**Background**
Our toy range has controllers but no aircraft small enough for a living room. We want a mini toy quadcopter that sits in a palm, for first-time pilots aged 8 and over. They will fly it into furniture and expect it to keep working.

**Goals**
- Fly for 4 minutes on a charge, on a 3.7 V supply, at about 6 W.
- Lift at least 1.4 times its own weight at 3.7 V.
- Answer our existing 2.4 GHz controller at 15 m indoors.
- Show front from rear in a dim room.
- Suggest a camera at the nose; none is fitted.
- Let the owner replace a damaged propeller without tools.
- Charge from a USB lead without opening the craft.

**Constraints**
- Body no more than 50 mm square; 70 mm over the turning propellers; 30 mm tall.
- Ready to fly, no more than 20 g.
- Survive repeated 1 m drops onto a hard floor.
- Dry indoor use only.
- The battery must be out of reach without a tool. EN 71-1 and EN IEC 62115 apply.
- 200,000 a year, at a factory cost of no more than 6 US dollars without controller and packaging.
- The maker is a general toy and small-electronics firm. It has tool-making, plastics, circuit assembly, printing and packing in house. Nearby suppliers offer stamping, die casting, turning, springs, rubber, foam, extrusions, wire goods, motors of all kinds, batteries and standard hardware.

---

Positions are from the middle of the seam between the shells: X right, Y to the nose, Z up.

**What the flight asks**

1. **Mass and lift.** My working budget is 15 g, but the counted parts come to about 18.5 g: motors 5.6, cell with lead and plug 4.7, shells with guard rings 6.1, board 1.4, the rest 0.7. I size the lift on the heavier figure. Hover needs 18.5 / 4 = 4.6 g per rotor. A 1 m drop brings 0.0185 × 9.81 × 1 = 0.18 J, usually onto one corner.

2. **30 mm propellers on a 33 mm square.** This leaves 3 mm between tip circles and spans 63 mm.
   - 25 mm propellers would make a smaller toy, but lift goes with speed squared and the fourth power of diameter. Hover would need 36,800 × (30 / 25)² = 53,000 rpm. That takes about 3.8 V, more than the supply has.
   - 33.5 mm propellers with the same gap would fill the 70 mm limit. Torque at a given speed grows with the fifth power of diameter, here 1.74 times. The same motors would draw about 2.9 A together, past the 2.5 A I allow the connector.

3. **Guard rings on the upper shell.** Bare blades would stand out 9.9 mm beyond the pods, in the way of fingers and furniture. Rings 1 mm thick and 3 mm tall would weigh about 1.3 g and bring the lift down to 26 / 19 = 1.37 times the weight, below the aim. Mine are 0.8 mm thick and 2.5 mm tall and weigh about 0.84 g; what carries them adds 0.27 g. The blade tips turn 1 mm inside them. Two stays run to each ring from its motor's collar, under the blades. Where a ring crosses the canopy, a web fills the gap below it, because neither half of the mould could reach in there. Fingers and hair can still get at the blades from above and below. This hazard stays open: unless the toy-safety tests clear the blades, each ring needs bars above and below them, for which the lift has no room yet.

**Four motors on one small cell**

4. **Brushed coreless motors, direct drive.** Each is 6 × 12 mm with a 0.8 mm shaft. Brushless motors would last longer, but each needs a three-phase driver with six transistors; a brushed one needs a single transistor. The cost aim decides.
   - Hover: an estimated 0.194 mN m at 36,800 rpm. Current is 0.194 / 0.55 + 0.065 = 0.42 A.
   - Full throttle: 0.27 mN m at 44,000 rpm, so 0.56 A. The four should lift about 26 g.
   - A step from hover to full throttle peaks near 0.4 mN m.
   - The motor's two bronze sleeves carry the shaft. Like directions sit on each diagonal, so speed differences give yaw.

5. **One 135 mAh pouch, 21 × 16 × 9 mm.** Hover takes about 1.7 A with the electronics, which gives 0.135 / 1.7 × 60 = 4.8 minutes to empty, or 4.8 × 0.85 = 4.1 with some 15 % kept in reserve. A 120 mAh pouch would be 1 mm thinner and 0.5 g lighter, and the hull 1 mm shallower, but with the same reserve it would fly only 0.12 / 1.7 × 60 × 0.85 = 3.6 minutes. At 30C the larger pouch can give 4 A, but four stalled motors would ask for about 7 A. The controller must therefore stagger starting, hold the supply to 2.5 A and stop on a blocked rotor.

6. **The plug is the switch.** A two-pole 1.25 mm connector at the tail disconnects the cell and takes the charging lead. It is only 4.25 mm wide, but its series rating is 1 A. The 2.5 A for two poles on 26 AWG wire must be confirmed on the data sheet before release. The series is also rated for only about 30 matings, and each charge costs the plug two. A connector made for frequent plugging, or a separate switch and charging socket, must take its place.

**A body that shuts the cell in**

7. **Two shells round an X-shaped board.** A bare board with motors clipped to its arms would be lighter and cheaper. It would also leave the cell within reach and the leads open to knocks. The 0.8 mm FR-4 board runs out to the motors, so it replaces a wiring harness. Four screws clamp it between upper bosses and lower bulkheads, and two 1 mm pins locate it.

8. **The cell lies under the board in a walled tub.** The upper shell carries two roof leaves that close the tub on either side of the socket. There is 1.4 mm between the cell and this roof for swelling, partly filled with foam. Six slots in the floor let air in, and the feet stand 0.6 mm below the belly to keep them open.

9. **Each motor is held at both ends.** The can pushes up against a 0.9 mm cap in the upper collar, which takes the lift. The 6.1 mm bore clears the can, and six crush ribs on a 5.9 mm circle grip it without stretching the whole ring. Four more ribs grip its lower end. A ledge 0.2 mm below the can stops it if a propeller is pushed on hard.

10. **Bumper lips that also clip.** A 0.9 mm lip wraps the outside of each pod and catches a lug by 0.3 mm. The lug's window splits the lip into two curved legs about 7 mm long, with their edges some 1.15 mm from the bending axis. The edge strain is about 3 × 1.15 × 0.3 / 7² = 2.1 %. That is high for ABS, so the clips suit few openings. The screws carry the load.

**What the owner sees and touches**

11. **Propellers come off by hand.** Three flats in the hub grip the shaft. Pips under the clockwise blades match pips on the belly, on the side towards each clockwise motor.

12. **Lamps and false lens.** Two front lamps shine through windows beside the nose barrel, and two rear ones beside the roof posts. Blue in front and red behind tell the ends apart. The dummy barrel drops into a slot and is trapped by the upper shell, so it needs no fastener.

13. **Wires.** Motor leads turn under the cans, rise in 2 mm grooves and are soldered at the board's arm tips. A quarter wave at 2.4 GHz is about 31 mm, too long to lie straight across the 20.6 mm waist, so the antenna wire leaves at its left side. A notch 0.5 mm high pinches its 0.6 mm insulation and keeps a tug off the solder joint.

**Making 200,000 a year**

- **Shells and barrel:** injection-moulded ABS. At 30 s a shot, one cavity makes a year's upper shells in about 1,670 hours. Walls are about 1 mm, and deep faces have about 0.6° of draft or more; the outer faces of the guard rings and their webs, the sides of the stays and the ribs inside the upper shell are straight. The clip windows run out downwards, so they need no slides.
- **Propellers:** injection-moulded PA6, in two hands, 400,000 of each. Nylon bends in a strike and fills the thin blades.
- **Board:** four-layer FR-4, parts on both sides, reflowed.
- **Foam pad and four cushions:** die cut from self-adhesive strip.
- **Bought:** motors, cell, connector, antenna wire, USB charging lead and four 1.2 × 5 mm tapping screws.

**Assembly and service**

1. Solder socket and antenna to the tested board; stick on the foam pad.
2. Hold board and motors in a nest and solder the eight leads from above.
3. Press board and motors into the upturned upper shell in one stroke, with the shell held under its collars and not on its rings.
4. Stick the cushions on the cell, lay it in the lower shell and drop in the barrel.
5. Close the shells until the lips clip, with the antenna in its notch; drive the screws.
6. Plug in the cell, fit the propellers pip to pip, pair, calibrate and test the hover.

The cell is reached by removing four screws and easing off the lips. A worn motor must be unsoldered.

**Check against the brief**

- Body within 50 mm: met, 43.2 mm over the lips, if the rings count with the propellers; the buyer has yet to agree to that.
- Propellers within 70 mm: met, 63 mm; 66.6 mm over the rings.
- Height within 30 mm: met, 27.7 mm from feet to hubs.
- Mass within 20 g: not shown yet. The count gives about 18.5 g, partly from estimated weights, so the craft must be weighed; over my 15 g budget.
- Lift 1.4 times weight: to be tested; estimate 26 / 18.5 = 1.41, without margin. The drag of the rings' stays isn't in it and may take it below 1.4. On a cell sunk to 3.2 V it falls to about 1.1. The shells must lose weight, or the propellers gain lift, before release.
- 4 minutes: to be tested. With a reserve left in the cell I expect 4.0 to 4.5, so there is no margin; lighter shells would give some.
- 3.7 V: met, by one lithium polymer cell. About 6 W: to be tested; 1.7 × 3.7 = 6.3 W in hover.
- Controller link at 15 m: to be tested.
- Front and rear visible: lamps provided; brightness to be tested.
- Camera look: met, by the barrel.
- Propeller change without tools: provided for; grip and pull-off force to be tested.
- Charging without opening: provided for, through the cell's plug. The USB lead in the box has a single-cell charger, 4.2 V at no more than 135 mA, and a socket like the craft's; charging is to be tested, with the longer-lived connector.
- 1 m drops: to be tested, rings, lips and blades first.
- Dry indoor use: met; motors and vents are unsealed.
- Battery behind a tool: met, four screws.
- EN 71-1 and EN IEC 62115: to be tested; the blades, open from above and below, are the chief risk.
- 200,000 a year: not shown. At 30 s a shot and one cavity each, shells and barrels take 5,000 press hours and propellers 6,700. The maker's free hours must be asked for, and cavities added to suit; the assembly line's capacity is to be tested.
- 6 dollars: not costed; parts, moulding and assembly must be priced first. Brushed motors, one board without a harness, and only four screws serve it.

**To do next**

Try the rings against fingers, hair and 1 m drops, weigh the craft and measure its lift and flight time.

design.py (build123d, millimetres) builds the pieces and their assembly, and ends with product, the parts list, where each made piece names the folder of its shop programs. Its other words: bodies: what moves as one, the first standing still; joins: how the copies of a body hold; joints: a tree, each at 0 in the pose drawn; cables: drawn only; order: each copy with the way it comes from, and how far; show: about six seconds of the product at work; yearly: how many are made in a year; spec: the ratings, loads, sizes and flows of such a product; drives: what moves each axis; balances: it walks, flies, swims or balances.

FILE: design.py
"""Nano toy quadcopter: two moulded shells, an X-shaped board, four coreless motors and a cell that plugs in at the tail.

Pieces are built in the craft's frame: X to the right, Y to the nose, Z up along the rotors, origin in the
middle of the seam."""
import functools
import math

from build123d import *


# ---- Layout
SPACING = 33  # between neighbouring rotors
REACH = SPACING / math.sqrt(2)
WALL = 0.9
PLAY = 0.15  # between mouldings, which stray by 0.1
DRAFT = 1
SLOPE = math.tan(math.radians(DRAFT))
CLOCKWISE, ANTICLOCKWISE = 1, -1
# name: (bearing of the arm, sense seen from above, angle of the blades at rest)
ROTORS = {
    "front left": (135, CLOCKWISE, 49),
    "front right": (45, ANTICLOCKWISE, -26),
    "rear right": (-45, CLOCKWISE, 3),
    "rear left": (-135, ANTICLOCKWISE, -2),
}
BEARINGS = [bearing for bearing, _, _ in ROTORS.values()]

# ---- Skins. A level contour is (z, half waist, half width of an arm at its root and at its end, reach along the arm);
# the rows are the poles of the curve along which it changes from the seam to the crown or the belly.
WAIST, HULL_WAIST, SKIN_STEPS = 10.3, 10.5, 30
FLOOR = -14.7  # under the cell, which has 1.4 to swell below the socket and the hood's roof
BAY_WALL = 1.1
BELLY = FLOOR - BAY_WALL
CANOPY = [(0, WAIST, 2.65, 2.8, 27), (2.7, 10.25, 2.6, 2.7, 26.7), (2.3, 9.75, 2.4, 0.8, 25.5), (4.4, 10.45, 2.7, 0, 13.4),
          (5.4, 7, 2.9, 1, 6.3), (5.6, 1.5, 0.6, 0.6, 1.5)]
CANOPY_ROOM = [(-0.3, 9.35, 1.75, 1.85, 26), (2, 9.25, 1.7, 1.75, 25.5), (1.35, 8.85, 1.65, 0.5, 24.4), (3.6, 10.15, 2.3, 0, 12.6),
               (4.3, 6.85, 2.85, 1, 6.3), (4.6, 1.5, 0.6, 0.6, 1.5)]
HULL = [(0, HULL_WAIST, 2.8, 3, 27), (-4, 10.4, 2.7, 2.9, 26.7), (-3.8, 10.45, 2.8, 1.2, 21), (-4.5, 10.4, 2.6, 1, 12.5),
        (-10.7, 10.3, 2.3, 1.4, 13.2), (-15.2, 10.3, 2.3, 1.7, 13), (BELLY, 8.7, 2, 1.5, 11)]
HULL_ROOM = [(0.3, 9.5, 1.95, 2.05, 26), (-3.45, 9.4, 1.85, 1.95, 25.7), (-2.85, 9.5, 2.1, 0.8, 20.3), (-3.85, 9.4, 1.95, 0.4, 11.9),
             (-10.5, 9.4, 1.6, 0.9, 12.5), (-14.4, 9.1, 1.6, 1.3, 11.8), (FLOOR, 8.3, 1.6, 1.3, 10.5)]

# ---- Motor: coreless 6 x 12, shaft 0.8
CAN_D, CAN_L, CAN_WALL = 6, 12, 0.3
SHAFT_D, SHAFT_OUT = 0.8, 5
TUBE_D, TUBE_L = 1.9, 8.6
SLEEVE_D, SLEEVE_L, SLEEVE_PLAY = 1.5, 1.3, 0.04
MAGNET_D, MAGNET_L = 4, 6.4
WINDING_D, WINDING_BORE, WINDING_FROM, WINDING_TO = 5.1, 4.3, -1.1, -9.7
COMMUTATOR_D = 1.3
CAP_T = 0.8
LEAD_OFFSET, LEAD_D = 1.3, 0.5
MOTOR_OHMS = 2  # of winding and brushes: blocked, it would draw 1.85 A

# ---- Pods
COLLAR_R = 4  # a wall round the can that fills
COLLAR_H, COLLAR_EYE = 5.2, 3.6
COLLAR_BORE = CAN_D + 0.1  # clear of the can, so that the ring isn't stretched
COLLAR_RIBS, COLLAR_RIB_L = 6, 2  # sharp ribs under the cap, which the can crushes with some 25 N
MOTOR_Z = COLLAR_H - WALL
CUP_R, CUP_LEDGE, FOOT_Z = 4.1, MOTOR_Z - CAN_L - 0.2, BELLY - 0.6
SEAT_D, SEAT_H, SEAT_RIB_R = CAN_D - 0.1, 1.3, 0.5  # four crush ribs grip the can's lower end
LIP_R, LIP_ANGLE, LIP_TOP, LIP_ROOT = 5.1, 48, 2.4, -5.9
LIP_IN = LIP_R - WALL
VENT_ANGLE = 62  # the cup is open this far to each side, so that its lip can spring
LUG_W, LUG_H, CLIP = 1.6, 0.9, 0.3  # the collar's lug clips into a window of the lip
GROOVE_W, GROOVE_OUT, GROOVE_FLOOR = 2, 4.8, -10.4  # way for the motor's leads
FUNNEL_W, FUNNEL_H = 3.8, 2.4  # gathers the leads into the groove as the hull goes on

# ---- Propeller: cambered aerofoil blades in nylon, which fills a thinner blade than PP; rows are (radius, chord, thickness)
PROP_D, PROP_PITCH = 30, 24
HUB_D, HUB_H, BLADE_Z = 3, 5.5, 2.9
HUB_BORE, HUB_GRIP = SHAFT_D + 0.01, 3.5  # centres the hub on the shaft
HUB_FLATS = SHAFT_D - 0.05  # only three flats in the bore grip, so that fingers change a propeller
BLADE = [(0.6, 2.4, 0.9), (2.5, 3.1, 0.85), (4.5, 3.85, 0.8), (7, 4.3, 0.75), (9, 4.3, 0.7), (11, 3.95, 0.6),
         (12.8, 3.25, 0.45), (14, 2.45, 0.4), (14.7, 1.55, 0.35), (PROP_D / 2, 0.6, 0.35)]  # the thick root feeds the thin tip
BLADE_CAMBER, BLADE_EDGE = 0.07, 0.3  # share of the chord, and thickness of both edges
AEROFOIL = [(0, 0, 0), (0.05, 0.25, 4 / 3), (0.7, 2.1, 4 / 3), (1, 0, 0)]  # poles (share of the chord, of the camber, of the thickness): a round nose and a fine tail
PIP_D, PIP_H, PIP_ON_BLADE, PIP_ON_BELLY = 1, 0.2, 3, 9  # a pip under each clockwise blade and by each clockwise motor pairs them
PROP_Z = MOTOR_Z + SHAFT_OUT - HUB_GRIP

# ---- Guard rings, moulded on the upper shell; neighbours run into each other
RING_IN, RING_R, RING_Z, RING_H = 16, 16.8, 7, 2.5  # the blades' tips turn 1 inside them
WEB_ANGLE = 24  # to each side, as far as a ring lies over the canopy
STAY_W, STAY_H, STAY_Z, STAY_ANGLE = 0.8, 1.5, 3.2, 65  # under the blades, and clear of the lips

# ---- Board and screws
BOARD_T, BOARD_WAIST, BOARD_ARM, BOARD_TIP, BOARD_BLEND = 0.8, 9.2, 1.7, 19.1, 8
SCREW_AT, SCREW_D, SCREW_L, SCREW_HOLE, SCREW_PILOT = 15.2, 1.2, 5, 1.4, 0.95
SCREW_GRIP = 2.6  # of thread in the boss
SCREW_Z = SCREW_GRIP - SCREW_L
BOSS_D, WELL_D, WELL_MOUTH = 2.8, 2.85, -6.8  # the well takes a PH000 driver
PINS, PIN_D, PIN_HOLE = [(-8, 1), (8, 1)], 1, 1.3
PAD_AT, PAD_OFFSET, PAD_HOLE = 18.1, 0.65, 0.6  # solder holes for the motors' leads
LED_X, LED_Y, LED_TOE = 6.75, 8.95, 20  # side-firing lamps at the board's edge, each turned in to face its window
LEDS = [(right * LED_X, front * LED_Y, front * right * LED_TOE + (0 if front > 0 else 180)) for front in (1, -1) for right in (-1, 1)]
LED_WINDOW_W, LED_WINDOW_H = 2.8, 2.8
FOAM_W, FOAM_L, FOAM_T, FOAM_R, FOAM_Y = 8, 5.4, 6, 0.8, 5.7  # presses the cell onto the floor and the barrel against the nose

# ---- Cell and its bay. The cell lies in a walled tub and is shut in by the screwed shells; it is charged in place, through its plug.
CELL_L, CELL_W, CELL_T, CELL_R, CELL_FRONT = 21, 16, 9, 1.5, 8.2  # 135 mAh pouch of 190 Wh/l
HEAD_L, HEAD_T, FLAP_T = 2.2, 4, 0.8  # the protection board, taped onto the pouch's folded flap
CELL_VOLTS = 3.7
CELL_REAR = CELL_FRONT - CELL_L
CUSHION_W, CUSHION_H, CUSHION_T = 12, 5, 1.5  # foam on the pouch's nose and sides, and between it and the socket
BAY_W, BAY_R, BAY_FROM, BAY_END = CELL_W + 0.4, 0.3, -7.5, -14
HOOD_FROM = -5
ROOF_TOP, ROOF_T = -3.3, 1
ROOF_EDGE = [(4.9, -10.55), (6.3, -11.05), (BAY_W / 2 - 0.05, -12.3)]  # follows the canopy's rim
LEAD_SLOT_W, LEAD_SLOT_Z = 2.6, -12.6  # in the tub's rear wall
VENTS, VENT_L, VENT_W = (-7.8, -5.2, -2.6, 0, 2.6, 5.2), 9, 1.2

# ---- Tail connector: Molex PicoBlade, right-angle through-hole header 53048-0210 and housing 51021-0200.
# The series' 1 A is for a full row of 15 poles; its derating table gives two poles on 26 AWG leads 2.5 A, and the controller holds the supply to that.
SUPPLY_AMPS = 2.5
POLE_PITCH, POLE_W, POLE_HOLE, POLE_Y, POLE_L = 1.25, 0.32, 0.5, -8.6, 1.6
SOCKET_L, SOCKET_H, SOCKET_BACK, SOCKET_DEPTH = 5.5, 3.5, 1.05, 2.6
SOCKET_W = 4.25  # the catalogue's width, of socket and plug alike
SOCKET_MOUTH = POLE_Y + SOCKET_BACK - SOCKET_L
NOTCH_W = SOCKET_W + 2 * PLAY  # the hood's roof flanks the socket
TAB_W, TAB_END = 3.2, -9.6  # the board's tab under the socket's legs
PLUG_W, PLUG_H, PLUG_L, PLUG_RIM_H, PLUG_RIM_L = 3, 2.3, 3.95, 3.2, 0.8
PLUG_END = SOCKET_MOUTH + SOCKET_DEPTH - PLUG_L
PLUG_Z = -BOARD_T - SOCKET_H / 2
CELL_LEAD_D, LOOP_END, LOOP_LEAN = 1, -20.6, 0.35
LOOP_R = 4.6

# ---- Nose barrel
BARREL_D, BARREL_BACK, BARREL_RIM, BARREL_TIP = 6, 10.6, 12.5, 13.2
BARREL_Z, NECK_D, BARREL_BORE, FLANGE_Y = -3.9, 4.2, 1.5, 9.2
FLANGE_T, FLANGE_FLAT = 1.1, 1.65  # the flange is flat below, clear of the cell
KEY_Y = BOARD_WAIST + 2 * PLAY  # back of the key

# ---- Antenna
ANTENNA_D, ANTENNA_Y, ANTENNA_PAD = 0.6, -4.9, (6.4, -2)
ANTENNA_PINCH = ANTENNA_D - 0.1

DOWN = (Align.CENTER, Align.CENTER, Align.MAX)
UP = (Align.CENTER, Align.CENTER, Align.MIN)


def on_arms(radius, z=0):
    """A place on each arm, with its x pointing outwards."""
    return [Rot(0, 0, bearing) * Pos(radius, 0, z) for bearing in BEARINGS]


def blend(poles, t):
    """The row at t on the Bezier curve with these poles."""
    n = len(poles) - 1
    return tuple(sum(math.comb(n, k) * t ** k * (1 - t) ** (n - k) * pole[i] for k, pole in enumerate(poles)) for i in range(len(poles[0])))


def contour(z, waist, root, end, reach):
    """A level outline with four flat waists that sweep into four round-ended arms."""
    middle, armpit, corner = (waist / math.sqrt(2),) * 2, (waist * math.sqrt(2) - root, root), (reach, end)
    flank = [blend([middle, armpit, armpit, armpit, corner, corner, (reach, 0)], k / 9) for k in range(9)]
    round_arm = [(along, -across) for along, across in flank] + [(reach, 0)] + flank[:0:-1]
    points = [Vector(point).rotate(Axis.Z, bearing) for bearing in (135, 225, 315, 45) for point in round_arm]
    with BuildSketch(Plane.XY.offset(z)) as sketch:
        with BuildLine():
            add(Edge.make_spline(points, periodic=True, parameters=list(range(len(points) + 1))))
        make_face()
    return sketch.sketch


def skin(rows):
    with BuildPart() as body:
        loft([contour(*blend(rows, k / SKIN_STEPS)) for k in range(SKIN_STEPS + 1)])
    return body.part


def midway(outer, inner):
    """The rows half way through a wall."""
    return [tuple((a + b) / 2 for a, b in zip(out, room)) for out, room in zip(outer, inner)]


def sector(angle, radius, z0, z1):
    """A wedge about +x, reaching the angle to each side."""
    with BuildPart() as wedge:
        with BuildSketch(Plane.XZ.rotated((0, 0, -angle))):
            Polygon((0, z0), (radius, z0), (radius, z1), (0, z1), align=None)
        revolve(axis=Axis.Z, revolution_arc=2 * angle)
    return wedge.part


def antenna_notch():
    """The shells pinch the wire's insulation here, so that a tug doesn't reach its solder joint."""
    with BuildPart() as notch:
        with Locations((-WAIST + WALL / 2, ANTENNA_Y, 0)):
            Box(2.4, 1.4, 2 * ANTENNA_PINCH)
    return notch.part


def collar():
    """The turret that grips a motor, with the lug for the clip on its outer side."""
    top_r = COLLAR_R - COLLAR_H * SLOPE * 0.6
    with BuildPart() as turret:
        with BuildSketch(Plane.XZ) as profile:
            Polygon((0, 0), (COLLAR_R, 0), (top_r, COLLAR_H), (2.5, COLLAR_H), (2.3, COLLAR_H + 0.25), (0, COLLAR_H + 0.25), align=None)
            fillet(profile.vertices().sort_by_distance((top_r, COLLAR_H, 0))[0], 0.8)
        revolve(axis=Axis.Z)
        add(sector(math.degrees(LUG_W / 2 / (LIP_IN + CLIP)), LIP_IN + CLIP, 0, LUG_H))
    return turret.part


def collar_bore():
    """A clear bore with a lead-in, and crush ribs that rise from it on a ramp."""
    with BuildPart() as rib:
        for z, crest in ((MOTOR_Z - COLLAR_RIB_L - 0.8, COLLAR_BORE / 2 + 0.1), (MOTOR_Z - COLLAR_RIB_L, SEAT_D / 2), (MOTOR_Z + 0.1, SEAT_D / 2)):
            with BuildSketch(Plane.XY.offset(z)):
                Polygon((crest, 0), (crest + 0.4, -0.4), (crest + 0.4, 0.4), align=None)
        loft(ruled=True)
    with BuildPart() as bore:
        with BuildSketch(Plane.XZ):
            Polygon((0, 0), (COLLAR_BORE / 2 + 0.15, 0), (COLLAR_BORE / 2 + MOTOR_Z * SLOPE * 0.6, 0.3), (COLLAR_BORE / 2, MOTOR_Z), (COLLAR_EYE / 2, MOTOR_Z),
                    (COLLAR_EYE / 2, COLLAR_H - 0.5), (COLLAR_EYE / 2 + 0.1, COLLAR_H + 1), (0, COLLAR_H + 1), align=None)
        revolve(axis=Axis.Z)
        with PolarLocations(0, COLLAR_RIBS, 30):
            add(rib.part, mode=Mode.SUBTRACT)
    return bore.part


def hood_roof():
    """Two leaves that close the cell's tub on each side of the socket. Each hangs from the canopy by a post, beside which a tail lamp shines out."""
    inner, (post_x, post_y), outer, under = NOTCH_W / 2, ROOF_EDGE[0], ROOF_EDGE[-1][0], ROOF_TOP - ROOF_T
    with BuildPart() as roof:
        with BuildSketch(Plane.XY.offset(ROOF_TOP)):
            with BuildLine():
                Polyline(ROOF_EDGE[-1], (outer, BAY_END), (inner, BAY_END), (inner, post_y + ROOF_T), (post_x, post_y + ROOF_T), ROOF_EDGE[0])
                ThreePointArc(*ROOF_EDGE)
            make_face()
        extrude(amount=under - ROOF_TOP, dir=(0, 0, 1))
        for z, lean in ((ROOF_TOP, 0), (0, -ROOF_TOP * SLOPE * 0.6)):
            with BuildSketch(Plane.XY.offset(z)):
                with Locations(((inner + post_x) / 2, post_y + ROOF_T / 2 + lean)):
                    Rectangle(post_x - inner + 2 * lean, ROOF_T)
        loft()
        mirror(about=Plane.YZ)
    return roof.part


def guard():
    """The rings round the propellers. Each stands on two stays from its collar, and on a web where it crosses the canopy, so that no steel is shut in below it."""
    root, foot, end = COLLAR_R - 0.4, COLLAR_R + 0.2, RING_R - 0.1
    with BuildPart() as stay:
        with BuildSketch(Plane.XZ):
            Polygon((root, 0), (foot - 0.05, 0), (foot, STAY_Z), (end, RING_Z + 0.6 - STAY_H), (end, RING_Z + 0.6), (foot, STAY_Z + STAY_H), (root, STAY_Z + STAY_H), align=None)
        extrude(amount=STAY_W / 2, both=True)
    with BuildPart() as rings:
        with Locations(on_arms(REACH, RING_Z)):
            Cylinder(RING_R, RING_H, align=UP)
        with Locations(*[place * Rot(0, 0, 180) for place in on_arms(REACH)]):
            add(sector(WEB_ANGLE, RING_R, 0, RING_Z))
        with Locations(on_arms(REACH)):
            Cone(RING_IN - RING_Z * SLOPE * 0.6, RING_IN + RING_H * SLOPE * 0.6, RING_Z + RING_H, align=UP, mode=Mode.SUBTRACT)
        with Locations(*[place * Rot(0, 0, side * STAY_ANGLE) for place in on_arms(REACH) for side in (1, -1)]):
            add(stay.part)
    return rings.part


@functools.cache
def make_upper_shell():
    with BuildPart() as room:
        add(skin(CANOPY_ROOM))
        with Locations(on_arms(SCREW_AT)):
            Cone(BOSS_D / 2, BOSS_D / 2 + 5 * SLOPE, 5, align=UP, mode=Mode.SUBTRACT)
            Box(2, 7, 5, align=UP, mode=Mode.SUBTRACT)  # web that ties the boss to both walls
        with Locations(*[(math.copysign(abs(x) + 1, x), y) for x, y in PINS]):
            Box(3.4, 1.3, 5, align=UP, mode=Mode.SUBTRACT)
    with BuildPart() as shell:
        add(skin(CANOPY))
        add(guard())
        add(room.part, mode=Mode.SUBTRACT)
        with Locations(on_arms(REACH)):
            add(collar())
            add(collar_bore(), mode=Mode.SUBTRACT)
        with Locations(on_arms(SCREW_AT)):
            Cylinder(SCREW_PILOT / 2, SCREW_GRIP + 0.5, align=UP, mode=Mode.SUBTRACT)
            Cone(SCREW_D / 2 + 0.05, SCREW_PILOT / 2, 0.2, align=UP, mode=Mode.SUBTRACT)
        with Locations(*PINS):
            Cone(PIN_D / 2 - 0.1, PIN_D / 2, BOARD_T, align=DOWN)
        add(antenna_notch(), mode=Mode.SUBTRACT)
        add(hood_roof())
    return shell.part


def keel(grow):
    """The groove for a motor's leads on the inner side of its cup, or the rib round it."""
    with BuildPart() as rib:
        with BuildSketch():
            with Locations((-GROOVE_OUT / 2, 0)):
                SlotOverall(GROOVE_OUT + 2 * grow, GROOVE_W + 2 * grow)
        extrude(amount=GROOVE_FLOOR - grow, taper=DRAFT * 0.6)
        fillet(rib.edges().group_by(Axis.Z)[0], 0.5 + grow)
    return rib.part


def funnel():
    """The flared mouth of the groove, in the cup's wall."""
    with BuildPart() as mouth:
        with BuildSketch(Plane.YZ.offset(-GROOVE_OUT + 0.4)):
            Polygon((-FUNNEL_W / 2, 0), (-GROOVE_W / 2 + 0.1, -FUNNEL_H), (GROOVE_W / 2 - 0.1, -FUNNEL_H), (FUNNEL_W / 2, 0), align=None)
        extrude(amount=GROOVE_OUT / 2, dir=(1, 0, 0))
    return mouth.part


def cup(inset=0):
    """The bullet under a motor; its point is the foot."""
    shoulder = (CUP_R - inset + CUP_LEDGE * SLOPE * 0.7, CUP_LEDGE)
    with BuildPart() as bullet:
        with BuildSketch(Plane.XZ):
            with BuildLine():
                Polyline((0, FOOT_Z + inset), (0, 0), (CUP_R - inset, 0), shoulder)
                Bezier(shoulder, (shoulder[0] - 0.05, CUP_LEDGE - 3), (2.2 - inset, FOOT_Z + inset), (0.7, FOOT_Z + inset))
                Line((0.7, FOOT_Z + inset), (0, FOOT_Z + inset))
            make_face()
        revolve(axis=Axis.Z)
    return bullet.part


def cup_room():
    """Room for the motor, with the crush ribs and the ledge at its cap and a hollow foot."""
    bore = CUP_R - WALL
    with BuildPart() as room:
        with BuildSketch(Plane.XZ):
            Polygon((0, 0), (0, FOOT_Z + WALL), (0.7, FOOT_Z + WALL), (1.55, FOOT_Z + 2), (2.5, GROOVE_FLOOR + 0.3), (2.6, CUP_LEDGE),
                    (bore + CUP_LEDGE * SLOPE * 0.7, CUP_LEDGE), (bore, 0), align=None)
        revolve(axis=Axis.Z)
        with Locations((0, 0, CUP_LEDGE)), PolarLocations(SEAT_D / 2 + SEAT_RIB_R, 4, 45):
            Cylinder(SEAT_RIB_R, SEAT_H, align=UP, mode=Mode.SUBTRACT)
            with Locations((0, 0, SEAT_H)):
                Cone(SEAT_RIB_R, 0.2, 0.6, align=UP, mode=Mode.SUBTRACT)
        with BuildSketch(Plane.XY.offset(CUP_LEDGE)):
            with Locations((bore, 0)):
                Rectangle(2 * WALL + 1, CAN_D)  # pad behind the window of the clip
        extrude(amount=FOOT_Z - CUP_LEDGE, taper=-DRAFT, mode=Mode.SUBTRACT)
    return room.part


def clip_window():
    """The slot through a lip that takes the collar's lug; it also lets air to the motor."""
    with BuildPart() as window:
        with BuildSketch(Plane.XY.offset(LUG_H + PLAY)):
            with Locations((LIP_IN, 0)):
                Rectangle(2.6, LUG_W + 2 * PLAY)
        extrude(amount=FOOT_Z - 2, taper=-DRAFT * 0.6)
    return window.part


def lip():
    """The bumper on the outer side of a pod, with a lead-in at its top for the collar's lug."""
    lean, spread = SLOPE * 0.6, LIP_ANGLE + 2
    root = (LIP_IN - lean * (LIP_TOP - LIP_ROOT), LIP_ROOT)
    with BuildPart() as bumper:
        with BuildSketch(Plane.XZ.rotated((0, 0, -spread))) as profile:
            Polygon((LIP_IN + CLIP + 0.1, LIP_TOP), (LIP_IN, LIP_TOP - 0.6), root, (CUP_R - 0.6, LIP_ROOT), (CUP_R - 0.6, LIP_ROOT - 2.8),
                    (LIP_R - 0.3, LIP_ROOT - 1), (LIP_R + lean * LIP_ROOT, LIP_ROOT), (LIP_R, 0), (LIP_R - lean * LIP_TOP, LIP_TOP), align=None)
            fillet(profile.vertices().sort_by_distance(root)[0], WALL / 2)
        revolve(axis=Axis.Z, revolution_arc=2 * spread)
    return bumper.part


def lip_room():
    """Where the lip stands, the cup has no wall of its own."""
    return sector((LIP_ANGLE + VENT_ANGLE) / 2, LIP_IN + 0.1, LIP_ROOT, 1)


def lip_slits():
    """The two slits between lip and cup."""
    with BuildPart() as slits:
        with BuildSketch(Plane.XY.offset(LIP_ROOT)):
            Polygon(*[Vector(radius, 0).rotate(Axis.Z, angle) for radius, angle in
                      ((CUP_R - 1.5, LIP_ANGLE), (LIP_R + 0.3, LIP_ANGLE + 0.5), (LIP_R + 0.3, VENT_ANGLE), (CUP_R - 1.5, VENT_ANGLE + 3))], align=None)
            mirror(about=Plane.XZ)
        extrude(amount=LIP_TOP - LIP_ROOT + 1, dir=(0, 0, 1), taper=-DRAFT * 0.6)
    return slits.part


def tub(grow, front):
    """The tail of the cell's bay, open upwards: its room, or that room grown by a wall."""
    rear = CELL_REAR - 0.05 - grow
    with BuildPart() as tail:
        with BuildSketch(Plane.XY.offset(FLOOR - grow)):
            with Locations((0, (front + rear) / 2)):
                Rectangle(BAY_W + 2 * grow, front - rear)
        extrude(amount=grow - FLOOR, taper=-DRAFT * 0.7)
        fillet(tail.edges() - tail.edges().group_by(Axis.Z)[-1] - tail.edges().filter_by_position(Axis.Y, front - 0.1, 0), BAY_R + grow)
    return tail.part


def rim_notches():
    """All that is open to the seam: the slot for the barrel, the nose lamps' windows, the seat of the hood's roof and the slot for the cell's leads."""
    slot, seat, half = (NECK_D + PLAY) / 2, ROOF_TOP - ROOF_T - 0.05, BAY_W / 2 - FLOOR * SLOPE * 0.7 + 0.02
    with BuildPart() as notches:
        with BuildSketch(Plane.XZ.offset(-FLANGE_Y + 0.3)):
            with Locations((0, BARREL_Z)):
                Circle(slot)
            Polygon((-slot, BARREL_Z), (slot, BARREL_Z), (slot + 0.1, 1), (-slot - 0.1, 1), align=None)
        extrude(amount=-2)
        with BuildSketch(Plane.XZ.offset(-CELL_REAR - 0.6)):
            with Locations((0, LEAD_SLOT_Z + LEAD_SLOT_W / 2)):
                Circle(LEAD_SLOT_W / 2)
            Polygon((LEAD_SLOT_W / 2, LEAD_SLOT_Z + LEAD_SLOT_W / 2), (LEAD_SLOT_W / 2 + 0.1, seat - 0.5), (LEAD_SLOT_W / 2 + 0.6, seat), (half - 0.05, seat),
                    (half + 0.01, 1), (0, 1), (0, LEAD_SLOT_Z + LEAD_SLOT_W / 2), align=None)
            mirror(about=Plane.YZ)
        extrude(amount=CELL_REAR - BAY_END + 1.2)
        with Locations(*[Location((x, y), turn) * Pos(0, 1.9) for x, y, turn in LEDS if y > 0]):
            Box(LED_WINDOW_W, 2.2, 2 * LED_WINDOW_H)
    return notches.part


def floor_slots():
    """Cooling slots under the cell."""
    with BuildPart() as slots:
        with BuildSketch(Plane.XY.offset(BELLY - 0.3)):
            with Locations(*[(0, y) for y in VENTS]):
                SlotOverall(VENT_L, VENT_W)
        extrude(amount=FLOOR - BELLY + 0.6)
    return slots.part


def well_rim():
    """The rim round a screw's well, cut off along the slope of the arm."""
    with BuildPart() as rim:
        with Locations((0, 0, SCREW_Z)):
            Cone(WELL_D / 2 + WALL, WELL_D / 2 + WALL + 8 * SLOPE * 0.6, 8, align=DOWN)
        split(bisect_by=Plane((0, 0, WELL_MOUTH), z_dir=(-0.6, 0, 1)))
    return rim.part


def screw_well():
    with BuildPart() as well:
        with Locations((0, 0, SCREW_Z)):
            Cone(WELL_D / 2 + 12 * SLOPE * 0.6, WELL_D / 2, 12, align=DOWN)
        Cylinder(SCREW_HOLE / 2, 4, align=DOWN)
    return well.part


@functools.cache
def make_lower_shell():
    with BuildPart() as ribs:
        with BuildSketch(Plane.XY.offset(-BOARD_T)):
            with Locations(on_arms(SCREW_AT)):
                Rectangle(WELL_D + 2 * WALL + 0.2, 9)  # bulkhead round the screw's well; the board lies on it
        extrude(amount=FLOOR, taper=-DRAFT * 0.6)
    with BuildPart() as room:
        add(skin(HULL_ROOM))
        add(ribs.part, mode=Mode.SUBTRACT)
    with BuildPart() as shell:
        add(skin(HULL))
        add(tub(BAY_WALL, HOOD_FROM))
        with Locations(on_arms(REACH)):
            add(keel(WALL))
        with Locations(on_arms(SCREW_AT)):
            add(well_rim())
        add(room.part, mode=Mode.SUBTRACT)
        with Locations(on_arms(REACH)):
            add(cup())
            add(cup_room(), mode=Mode.SUBTRACT)
            add(keel(0), mode=Mode.SUBTRACT)
            add(funnel(), mode=Mode.SUBTRACT)
            add(lip_room(), mode=Mode.SUBTRACT)
            add(lip())
            add(lip_slits(), mode=Mode.SUBTRACT)
            add(clip_window(), mode=Mode.SUBTRACT)
        add(tub(0, BAY_FROM), mode=Mode.SUBTRACT)
        add(rim_notches(), mode=Mode.SUBTRACT)
        add(floor_slots(), mode=Mode.SUBTRACT)
        with Locations(on_arms(SCREW_AT)):
            add(screw_well(), mode=Mode.SUBTRACT)
        with Locations(*[place for place, (_, sense, _) in zip(on_arms(PIP_ON_BELLY, BELLY), ROTORS.values()) if sense == CLOCKWISE]):
            Cone(PIP_D / 2 - PIP_H, PIP_D / 2, PIP_H, align=DOWN)
    return shell.part


def blade_slope(radius):
    """Rise over run of the chord: the helix of the pitch, eased towards the hub."""
    return PROP_PITCH / (2 * math.pi * math.hypot(radius, 5.5))


def blade_line(sense, radius, chord, edge=0, crown=0):
    """The poles (y, z) of a section's camber line from the leading edge back, or of a face that stands off it so far at the edges and at the crown."""
    poles = []
    for along, camber, fullness in AEROFOIL:
        y = sense * chord * (along - 0.5)
        poles.append((y, BLADE_Z - sense * blade_slope(radius) * y + camber * BLADE_CAMBER * chord + edge + fullness * (crown - edge)))
    return poles


@functools.cache
def make_propeller(sense):
    with BuildPart() as blade:
        for radius, chord, thickness in BLADE:
            back, face = (blade_line(sense, radius, chord, side * BLADE_EDGE / 2, side * thickness / 2) for side in (1, -1))
            with BuildSketch(Plane.YZ.offset(radius)):
                with BuildLine():
                    Line(back[0], face[0])
                    Bezier(*face)
                    Line(face[-1], back[-1])
                    Bezier(*back[::-1])
                make_face()
        loft()
        if sense == CLOCKWISE:
            with Locations(Pos(PIP_ON_BLADE, 0, BLADE_Z + PIP_H / 2) * Rot(-math.degrees(math.atan(blade_slope(PIP_ON_BLADE))), 0, 0)):
                Sphere(PIP_D / 2, arc_size2=0, align=DOWN)
    with BuildPart() as flat:
        with BuildSketch(Plane.XZ):
            Polygon((HUB_BORE / 2 + 0.05, 0.35), (HUB_BORE / 2 + 0.05, HUB_GRIP), (HUB_FLATS / 2, HUB_GRIP), (HUB_FLATS / 2, 0.7), align=None)
        extrude(amount=HUB_BORE / 3, both=True)
    with BuildPart() as propeller:
        with BuildSketch(Plane.XZ):
            with BuildLine():
                dome = (HUB_D / 2, HUB_H - HUB_D / 2 + 0.1)
                Polyline((0, HUB_H), (0, HUB_GRIP), (HUB_BORE / 2, HUB_GRIP), (HUB_BORE / 2, 0.3), (HUB_BORE / 2 + 0.2, 0), (HUB_D / 2 - 0.15, 0), (HUB_D / 2, BLADE_Z - 1.2), dome)
                TangentArc((0, HUB_H), dome, tangent=(1, 0))
            make_face()
        revolve(axis=Axis.Z)
        with PolarLocations(0, 3):
            add(flat.part)
        with PolarLocations(0, 2):
            add(blade.part)
    return propeller.part


def barrel_bore(back=FLANGE_Y - FLANGE_T):
    with BuildPart() as bore:
        with BuildSketch(Plane.XY):
            Polygon((0, back), (BARREL_BORE / 2, back), (BARREL_BORE / 2, FLANGE_Y - FLANGE_T + 0.1), (BARREL_BORE / 2 - 0.06, BARREL_RIM - 0.4), (0, BARREL_RIM - 0.4), align=None)
        revolve(axis=Axis.Y)
    return bore.part


def make_nose_barrel():
    """A dummy lens about its own axis: its neck drops into the hull's slot and its key fills the slot up to the seam."""
    radius, back = BARREL_D / 2, FLANGE_Y - FLANGE_T
    with BuildPart() as barrel:
        with BuildSketch(Plane.XY):
            with BuildLine():
                Polyline((0, BARREL_TIP), (0, back), (radius, back), (radius, FLANGE_Y), (NECK_D / 2, FLANGE_Y), (NECK_D / 2, BARREL_BACK), (radius, BARREL_BACK),
                         (radius, BARREL_RIM - 0.3), (radius - 0.3, BARREL_RIM), (radius - 0.7, BARREL_RIM))
                TangentArc((0, BARREL_TIP), (radius - 0.7, BARREL_RIM), tangent=(1, 0))
            make_face()
        revolve(axis=Axis.Y)
        with BuildSketch(Plane.XY.offset(0.3)):  # the key runs back into the flange and leaves no slit
            with Locations((0, HULL_WAIST + PLAY)):
                Rectangle(NECK_D, HULL_WAIST - back, align=(Align.CENTER, Align.MAX))
        extrude(amount=-BARREL_Z - 0.3 - PLAY / 2, taper=DRAFT * 0.6)
        with BuildSketch(Plane.XZ.offset(-KEY_Y)):  # above the flange it steps clear of the board's edge
            Circle(BARREL_D)
            Circle(radius, mode=Mode.SUBTRACT)
        extrude(amount=KEY_Y - back, mode=Mode.SUBTRACT)
        with Locations(*[(x, BARREL_RIM, z) for x in (-1.8, 1.8) for z in (-radius, radius)]):  # grip notches of a focusing ring
            Box(0.9, 2.8, 2.2, mode=Mode.SUBTRACT)
        with Locations((0, FLANGE_Y - FLANGE_T, -FLANGE_FLAT)):
            Box(BARREL_D, 2 * FLANGE_T, radius, align=DOWN, mode=Mode.SUBTRACT)
        add(barrel_bore(), mode=Mode.SUBTRACT)
    return barrel.part


def board_outline():
    with BuildSketch() as outline:
        Rectangle(2 * BOARD_WAIST, 2 * BOARD_WAIST)
        for bearing in (45, -45):
            RectangleRounded(2 * BOARD_TIP, 2 * BOARD_ARM, 0.6, rotation=bearing)
        fillet([v for v in outline.vertices() if Vector(v).length < SCREW_AT], BOARD_BLEND)
        Polygon((-TAB_W / 2 - 0.4, -BOARD_WAIST), (-TAB_W / 2, TAB_END), (TAB_W / 2, TAB_END), (TAB_W / 2 + 0.4, -BOARD_WAIST), align=None)
    return outline.sketch


def make_main_board():
    with BuildPart() as board:
        extrude(board_outline(), amount=BOARD_T)
        with Locations(on_arms(SCREW_AT)):
            Hole(SCREW_HOLE / 2)
        with Locations(*PINS):
            Hole(PIN_HOLE / 2)
        with Locations(on_arms(PAD_AT)):
            with GridLocations(0, 2 * PAD_OFFSET, 1, 2):
                Hole(PAD_HOLE / 2)
        with Locations((0, POLE_Y)), GridLocations(POLE_PITCH, 0, 2, 1):
            Hole(POLE_HOLE / 2)
    return board.part


def make_foam_pad():
    with BuildPart() as pad:
        with BuildSketch():
            RectangleRounded(FOAM_W, FOAM_L, FOAM_R)
        extrude(amount=FOAM_T)
    return pad.part


def make_cushion():
    with BuildPart() as cushion:
        with BuildSketch():
            RectangleRounded(CUSHION_W, CUSHION_H, FOAM_R)
        extrude(amount=CUSHION_T)
    return cushion.part


def make_motor_can():
    """Drawn steel can with the bearing tube fixed in its neck."""
    bore = CAN_D / 2 - CAN_WALL
    with BuildPart() as can:
        with BuildSketch(Plane.XZ) as profile:
            Polygon((SLEEVE_D / 2, 0), (SLEEVE_D / 2, -TUBE_L), (TUBE_D / 2, -TUBE_L), (TUBE_D / 2, -1.5), (TUBE_D / 2 + CAN_WALL, -1.5), (TUBE_D / 2 + CAN_WALL, -CAN_WALL),
                    (bore, -CAN_WALL), (bore, -CAN_L), (CAN_D / 2, -CAN_L), (CAN_D / 2, 0), align=None)
            fillet(profile.vertices().sort_by_distance((CAN_D, 1, 0))[0], CAN_WALL)
        revolve(axis=Axis.Z)
        with Locations((0, 0, -CAN_L)), PolarLocations(bore, 4, 45):  # crimped tabs
            Box(0.5, 0.6, 0.3, align=UP)
    return can.part


def ring(outer, inner, length):
    with BuildPart() as tube:
        Cylinder(outer / 2, length, align=DOWN)
        Hole(inner / 2)
    return tube.part


def make_motor_magnet():
    return ring(MAGNET_D, TUBE_D, MAGNET_L)


def make_motor_sleeve():
    return ring(SLEEVE_D, SHAFT_D + SLEEVE_PLAY, SLEEVE_L)


def make_motor_cap():
    """Rear cap with its two brush posts, brushes and crimp notches."""
    bore = CAN_D / 2 - CAN_WALL
    with BuildPart() as cap:
        Cylinder(bore, CAP_T, align=UP)
        with PolarLocations(bore, 4, 45):
            Box(0.5, 0.6, 0.3, align=UP, mode=Mode.SUBTRACT)
        with Locations((0, 0, CAP_T)), PolarLocations(0, 2):
            with Locations((COMMUTATOR_D / 2 + 0.3, LEAD_OFFSET + 0.3)):
                Box(0.6, 0.8, 1.1, align=UP)
            with Locations((COMMUTATOR_D / 2 + 0.06, LEAD_OFFSET / 2 - 0.2, 0.7)):
                Box(0.1, LEAD_OFFSET + 0.4, 0.4)
    return cap.part


def make_motor_shaft():
    with BuildPart() as shaft:
        with Locations((0, 0, SHAFT_OUT)):
            Cylinder(SHAFT_D / 2, SHAFT_OUT + CAN_L - CAP_T - 0.03, align=DOWN)
        chamfer(shaft.edges().filter_by(GeomType.CIRCLE), 0.1)
    return shaft.part


def make_motor_winding():
    """Self-supporting copper cup on its commutator."""
    with BuildPart() as winding:
        with BuildSketch(Plane.XZ):
            Polygon((WINDING_BORE / 2, WINDING_FROM), (WINDING_BORE / 2, WINDING_TO + 0.6), (SHAFT_D / 2, WINDING_TO + 0.6), (SHAFT_D / 2, WINDING_TO - 1.2),
                    (COMMUTATOR_D / 2, WINDING_TO - 1.2), (COMMUTATOR_D / 2, WINDING_TO), (WINDING_D / 2, WINDING_TO), (WINDING_D / 2, WINDING_FROM), align=None)
        revolve(axis=Axis.Z)
    return winding.part


def make_cell():
    with BuildPart() as pouch:
        with Locations((0, HEAD_L / 2)):
            Box(CELL_W, CELL_L - HEAD_L, CELL_T, align=UP)
        fillet(pouch.edges() - pouch.edges().group_by(Axis.Y)[0], CELL_R)
        with Locations((0, (HEAD_L - CELL_L + 0.4) / 2)):  # the sealed flap that carries the tabs; it stops short of the head's end
            Box(CELL_W - 4, HEAD_L - 0.4, FLAP_T, align=UP)
    return pouch.part


def make_cell_head():
    with BuildPart() as head:
        with Locations((0, (HEAD_L - CELL_L) / 2, FLAP_T)):
            Box(CELL_W - 1, HEAD_L, HEAD_T - FLAP_T, align=UP)
        fillet(head.edges().filter_by(Axis.Y), 1.4)
    return head.part


def make_socket():
    """Molex 53048-0210; its origin is the middle of its mouth, and its legs go up through the board."""
    legs = POLE_Y - SOCKET_MOUTH
    with BuildPart() as socket:
        with Locations((0, SOCKET_L / 2)):
            Box(SOCKET_W, SOCKET_L, SOCKET_H)
        Box(PLUG_W - 0.04, 2 * SOCKET_DEPTH, PLUG_H - 0.04, mode=Mode.SUBTRACT)
        with Locations((0, SOCKET_DEPTH, -PLUG_H / 2)):  # keyway
            Box(0.9, 2 * SOCKET_DEPTH, 0.5, align=(Align.CENTER, Align.MAX, Align.CENTER), mode=Mode.SUBTRACT)
        with Locations((0, SOCKET_DEPTH - 1)), GridLocations(POLE_PITCH, 0, 2, 1):  # pins
            Box(POLE_W, 2, POLE_W)
        with Locations((0, legs, SOCKET_H / 2)), GridLocations(POLE_PITCH, 0, 2, 1):
            Box(POLE_W, POLE_W, POLE_L, align=UP)
    return socket.part


def make_plug():
    """Molex 51021-0200 on the cell's leads, about the mouth of its socket."""
    end = PLUG_END - SOCKET_MOUTH
    with BuildPart() as plug:
        with Locations((0, end + PLUG_L / 2)):
            Box(PLUG_W, PLUG_L, PLUG_H)
        chamfer(plug.edges().group_by(Axis.Y)[-1], 0.3)
        with Locations((0, end + PLUG_RIM_L / 2)):  # rim for the fingernails
            Box(SOCKET_W, PLUG_RIM_L, PLUG_RIM_H)
        with Locations((0, SOCKET_DEPTH / 2 - 0.3, -PLUG_H / 2)):  # key
            Box(0.8, SOCKET_DEPTH - 0.6, 0.4)
        with Locations((0, SOCKET_DEPTH - 1)), GridLocations(POLE_PITCH, 0, 2, 1):
            Box(POLE_W, 2.2, POLE_W, mode=Mode.SUBTRACT)
    return plug.part


def make_screw():
    """TAPPING 1.2x5, cross recessed."""
    with BuildPart() as screw:
        with BuildSketch(Plane.XZ):
            Polygon((0, -SCREW_L), (0.1, -SCREW_L), (SCREW_D / 2, -SCREW_L + 0.96), (SCREW_D / 2, 0), (1.15, 0), (1.15, 0.58), (0.75, 1), (0, 1), align=None)
        revolve(axis=Axis.Z)
        with Locations((0, 0, 1)):
            for turn in (0, 90):
                Box(1.2, 0.3, 1, rotation=(0, 0, turn), mode=Mode.SUBTRACT)
    return screw.part

STANCE = Location((0, 0, -FOOT_Z), (0, 0, 180))  # on its feet, nose to the front
MOTORS = [STANCE * place for place in on_arms(REACH, MOTOR_Z)]
PROPELLERS = [(sense, STANCE * Rot(0, 0, bearing) * Pos(REACH, 0, PROP_Z) * Rot(0, 0, angle - bearing)) for bearing, sense, angle in ROTORS.values()]
CELL_MIDDLE = FLOOR + CELL_T / 2
CUSHIONS = [Pos(0, CELL_FRONT, CELL_MIDDLE) * Rot(-90, 0, 0),
            *[Rot(0, 0, turn) * Pos(0, CELL_W / 2, CELL_MIDDLE) * Rot(-90, 0, 0) for turn in (90, -90)],
            Pos(0, CELL_REAR + HEAD_L + CUSHION_H / 2, FLOOR + CELL_T)]

if __name__ == "__main__":
    can, magnet, sleeve, cap = make_motor_can(), make_motor_magnet(), make_motor_sleeve(), make_motor_cap()
    shaft, winding, screw, cushion = make_motor_shaft(), make_motor_winding(), make_screw(), make_cushion()
    cell_place = STANCE * Pos(0, CELL_FRONT - CELL_L / 2, FLOOR)
    tail_place = STANCE * Pos(0, SOCKET_MOUTH, PLUG_Z)
    assembly = Compound(children=[
        STANCE * make_upper_shell(),  # Upper shell-1
        STANCE * make_lower_shell(),  # Lower shell-1
        STANCE * Pos(0, 0, BARREL_Z) * make_nose_barrel(),  # Nose barrel-1
        STANCE * Pos(0, 0, -BOARD_T) * make_main_board(),  # Main board-1
        STANCE * Pos(0, FOAM_Y, -BOARD_T - FOAM_T) * make_foam_pad(),  # Foam pad-1
        tail_place * make_socket(),  # Socket-1
        tail_place * make_plug(),  # Plug-1
        cell_place * make_cell(),  # Cell-1
        cell_place * make_cell_head(),  # Cell head-1
        *[STANCE * place * cushion for place in CUSHIONS],  # Cushion
        *[place * can for place in MOTORS],  # Motor can
        *[place * Pos(0, 0, MAGNET_L - TUBE_L) * magnet for place in MOTORS],  # Motor magnet
        *[place * Pos(0, 0, z) * sleeve for place in MOTORS for z in (0, SLEEVE_L - TUBE_L)],  # Motor sleeve
        *[place * Pos(0, 0, -CAN_L) * cap for place in MOTORS],  # Motor cap
        *[place * shaft for place in MOTORS],  # Motor shaft
        *[place * winding for place in MOTORS],  # Motor winding
        *[place * make_propeller(CLOCKWISE) for sense, place in PROPELLERS if sense == CLOCKWISE],  # Propeller CW
        *[place * make_propeller(ANTICLOCKWISE) for sense, place in PROPELLERS if sense == ANTICLOCKWISE],  # Propeller CCW
        *[STANCE * place * Rot(180, 0, 0) * screw for place in on_arms(SCREW_AT, SCREW_Z)],  # Screw
    ])


def at(x, y, z):
    """A point of the craft, as it stands."""
    return [round(v, 3) for v in (STANCE * Pos(x, y, z)).position]


def way(x, y, z):
    """A direction of the craft, as it stands."""
    return [round(v, 3) for v in (STANCE * Pos(Vector(x, y, z).normalized())).position - STANCE.position]


def on_arm(bearing, along, across, z):
    return tuple(Vector(along, across, z).rotate(Axis.Z, bearing))


def cable(d, colour, points):
    return {"d": d, "finish": colour + " plastic", "through": [["body", at(*point), way(*heading)] for point, heading in points]}


def motor_lead(bearing, side, colour):
    """From the cap, round under the can, up the groove and into its hole in the board's arm."""
    cap_z, up = MOTOR_Z - CAN_L, REACH - CAN_D / 2 - 0.5
    points = [((REACH, side * LEAD_OFFSET, cap_z), (0, 0, -1)),
              (((REACH + up) / 2, side * 0.7, cap_z - 1.85), (-1, -side * 0.25, 0)),
              ((up, side * 0.4, cap_z), (0, 0, 1)),
              ((up, side * 0.4, -5.2), (0, 0, 1)),
              ((PAD_AT, side * PAD_OFFSET, -BOARD_T), (0, 0, 1))]
    return cable(LEAD_D, colour, [(on_arm(bearing, *point), on_arm(bearing, *heading)) for point, heading in points])


def cell_lead(x_plug, colour):
    """From the cell's head, through the slot of the tub and round a half circle that leans to the left, into the plug."""
    turn_y, low = LOOP_END + LOOP_R, PLUG_Z - 2 * LOOP_R
    stations = [(CELL_REAR, low, (0, -1, 0)), (PLUG_END, low, (-LOOP_LEAN / 3, -1, 0)), (turn_y, low, (-LOOP_LEAN, -1, 0)), (LOOP_END, low + LOOP_R, (0, 0, 1)),
                (turn_y, PLUG_Z, (LOOP_LEAN, 1, 0)), (PLUG_END, PLUG_Z, (LOOP_LEAN, 1, 0))]
    return cable(CELL_LEAD_D, colour, [((x_plug + LOOP_LEAN * min(y - PLUG_END, 0), y, z), heading) for y, z, heading in stations])


antenna = cable(ANTENNA_D, "black", [
    ((*ANTENNA_PAD, 0), (0, 0, 1)),
    ((ANTENNA_PAD[0] - 2.2, ANTENNA_PAD[1] - 0.4, 2.2), (-1, -0.2, 0)),
    ((-4, ANTENNA_Y, 2), (-1, -0.1, -0.15)),
    ((-9.4, ANTENNA_Y - 0.1, ANTENNA_PINCH / 2), (-1, 0.05, 0)),
    ((-11.5, -3.2, ANTENNA_PINCH / 2), (-0.35, 1, 0)),
    ((-13.3, 2.2, 0.4), (-0.45, 1, 0)),
    ((-15.3, 4.4, 0.4), (-1, 0.65, 0)),
    ((-18, 6.1, 0.4), (-1, 0.6, 0))])

MOTOR = "coreless DC motor 6 x 12 mm, 3.7 V, 0.55 A running, 2 ohm, 0.8 mm shaft"
CELL = "lithium polymer cell 3.7 V 135 mAh 30C, 21 x 16 x 9, with protection and thermistor"
PROPELLER_OF = dict(zip(ROTORS, ("Propeller CW-1", "Propeller CCW-1", "Propeller CW-2", "Propeller CCW-2")))
NUMBERED = list(enumerate(ROTORS, 1))
CUSHION_COPIES = [f"Cushion-{n}" for n, _ in enumerate(CUSHIONS, 1)]
TOP, UNDER, TAIL = way(0, 0, 1), way(0, 0, -1), way(0, -1, 0)


def spin(front_left, front_right, rear_right, rear_left, seconds):
    turns = (front_left, front_right, rear_right, rear_left)
    return {"move": {name: -360 * sense * n for (name, (_, sense, _)), n in zip(ROTORS.items(), turns)}, "seconds": seconds, "steady": True}


product = {
    "name": "Nano toy quadcopter",
    "yearly": 200000,
    "balances": True,
    "pieces": {
        "Upper shell": {"folder": "upper_shell", "material": "ABS", "finish": "black plastic"},
        "Lower shell": {"folder": "lower_shell", "material": "ABS", "finish": "black plastic"},
        "Nose barrel": {"folder": "nose_barrel", "material": "ABS", "finish": "black plastic"},
        "Propeller CW": {"folder": "propeller_cw", "material": "PA6", "finish": "#262626 plastic"},
        "Propeller CCW": {"folder": "propeller_ccw", "material": "PA6", "finish": "#262626 plastic"},
        "Main board": {"folder": "main_board", "material": "FR4", "finish": "green plastic"},
        "Foam pad": {"folder": "foam_pad", "material": "foam", "finish": "black foam"},
        "Cushion": {"folder": "cushion", "material": "foam", "finish": "black foam"},
        "Motor can": {"bought": MOTOR, "material": "steel", "finish": "nickel", "grams": 0.52},
        "Motor magnet": {"bought": MOTOR, "material": "NdFeB", "finish": "dark grey paint", "grams": 0.46},
        "Motor sleeve": {"bought": MOTOR, "material": "sintered bronze", "finish": "bronze", "grams": 0.01},
        "Motor cap": {"bought": MOTOR, "material": "PA6", "finish": "white plastic", "grams": 0.05},
        "Motor shaft": {"bought": MOTOR, "material": "stainless steel 420", "finish": "stainless steel", "grams": 0.06},
        "Motor winding": {"bought": MOTOR, "material": "copper", "finish": "copper", "grams": 0.29},
        "Cell": {"bought": CELL, "material": "aluminium laminate pouch", "finish": "aluminium", "grams": 4.3},
        "Cell head": {"bought": CELL, "material": "polyimide tape", "finish": "#8a5a14 plastic", "grams": 0.3},
        "Socket": {"bought": "socket Molex PicoBlade 53048-0210, 2 poles, 1.25 mm pitch, 2.5 A, right angle, through hole", "material": "PA6", "finish": "#e6dcc8 plastic", "grams": 0.07},
        "Plug": {"bought": "plug Molex PicoBlade 51021-0200, 2 poles, 1.25 mm pitch, 2.5 A on 26 AWG, keyed, crimped", "material": "PA6", "finish": "#e6dcc8 plastic", "grams": 0.07},
        "Screw": {"bought": "TAPPING 1.2x5"},
    },
    "bodies": {"body": [], **{name: [f"Motor shaft-{n}", f"Motor winding-{n}", PROPELLER_OF[name]] for n, name in NUMBERED}},
    "joins": [
        ["Lower shell-1", "Upper shell-1", "snap"],  # four lips over the collars' lugs; the screws carry the load
        ["Socket-1", "Main board-1", "solder"],
        ["Foam pad-1", "Main board-1", "glue"],  # self-adhesive
        *[[cushion, "Cell-1", "glue"] for cushion in CUSHION_COPIES],  # self-adhesive
        ["Plug-1", "Socket-1", "press"],  # held by its sprung contacts, and pulled by hand after each flight
        *[[f"Motor can-{n}", shell, "press"] for n, _ in NUMBERED for shell in ("Upper shell-1", "Lower shell-1")],
        *[[PROPELLER_OF[name], f"Motor shaft-{n}", "press"] for n, name in NUMBERED],
    ],
    "joints": [{"name": name, "type": "hinge", "on": "body", "moves": name, "at": at(*on_arm(bearing, REACH, 0, MOTOR_Z)), "axis": TOP}
               for name, (bearing, _, _) in ROTORS.items()],
    # Direct drive at 0.55 mN m per A through 2 ohm, with 0.065 A of friction. A propeller takes 0.194 mN m in hover at 36,800 rpm and 0.27 at
    # full throttle on 3.7 V, 44,000 rpm, where the four lift 26 g after a tenth is lost on the body: 1.41 times the 18.5 g that the craft weighs
    # with its parts and wires, and 1.1 times on a cell that has sunk to 3.2 V. The peak is one motor's step from hover to full throttle, 0.8 A.
    "drives": [{"joint": name, "by": [f"Motor can-{n}", f"Motor shaft-{n}"], "rated": 0.0003, "peak": 0.0004, "speed": 44000 * 6, "brake": False} for n, name in NUMBERED],
    # Rails and what they feed:
    #   CELL  cell (4 A at 30C), 3.7 V, 1.7 A in hover, 2.25 A at full throttle, limited to 2.5 A: red and black leads, plug, socket J1, shunt R14
    #   VBAT  behind the shunt, on an inner plane; amplifier U5 gives processor U1 the current, 0.4 V per A
    #   +3V0  regulator U4 from VBAT, 3.0 V, 40 mA: U1, U5, gyro and accelerometer U2, radio U3
    #   motors: VBAT and the low-side MOSFETs Q1 to Q4 (pulse width from U1, a flywheel diode each), two leads each, red or white on the square pad
    #   antenna: U3 and its matching network; lamps D5 to D8: VBAT, switched by U1
    #   Unchecked, four motors at rest would draw 7 A. So U1 staggers their pulses, starts at a third of the width and narrows them whenever the shunt
    #   shows over 2.5 A. A blocked rotor adds up to 1.3 A to what the pulse widths should draw: after 0.1 s of that, 6 K in its winding, U1 stops all four.
    #   There are no brakes, encoders or stop button, and the plug is the switch. The cell's own protection board reads its thermistor
    #   and cuts off a short. The firmware, which does the above, steadies the craft and stops it on loss of signal, is left out
    "cables": [
        *[motor_lead(bearing, side, colour) for bearing, sense, _ in ROTORS.values()
          for side, colour in zip((1, -1), ("red", "blue") if sense == CLOCKWISE else ("white", "black"))],
        cell_lead(POLE_PITCH / 2, "#b3262a"),
        cell_lead(-POLE_PITCH / 2, "black"),
        antenna,
    ],
    # Socket, antenna and the motors' leads are soldered from the board's top, in a nest that holds the motors at their places with their leads
    # towards the arms; board and motors then go into the upper shell in one stroke.
    "order": [
        {"put": ["Upper shell-1"]},
        {"group": "board", "steps": [
            {"put": ["Main board-1"]},
            {"put": ["Socket-1"], "from": UNDER, "travel": 6},
            {"put": ["Foam pad-1"], "from": UNDER, "travel": 8}]},
        {"put": ["@board", *[f"Motor {part}-{n}" for n, _ in NUMBERED for part in ("can", "magnet", "cap", "shaft", "winding")],
                 *[f"Motor sleeve-{2 * n - k}" for n, _ in NUMBERED for k in (1, 0)]], "from": UNDER, "travel": 15},
        {"group": "cell", "steps": [
            {"put": ["Cell-1", "Cell head-1"]},
            *[{"put": [cushion], "from": way(*Plane(place).z_dir), "travel": 5} for cushion, place in zip(CUSHION_COPIES, CUSHIONS)]]},
        {"group": "hull", "steps": [
            {"put": ["Lower shell-1"]},
            {"put": ["@cell"], "from": TOP, "travel": 18},
            {"put": ["Nose barrel-1"], "from": TOP, "travel": 12}]},
        {"put": ["@hull"], "from": UNDER, "travel": 16},
        {"put": [f"Screw-{n}" for n, _ in NUMBERED], "from": UNDER, "travel": 18},
        {"put": ["Plug-1"], "from": TAIL, "travel": 10},
        {"put": list(PROPELLER_OF.values()), "from": TOP, "travel": 8},
    ],
    "show": [{"light": True, "seconds": 0.5}, spin(1, 1, 1, 1, 1), spin(5, 5, 5, 5, 1.5), spin(7, 7, 9, 9, 1), spin(11, 9, 11, 13, 1), spin(15, 11, 15, 15, 1)],
    "spec": {"grams": 18.5, "volts": 3.7, "watts": 6, "run_hours": 0.067},
}
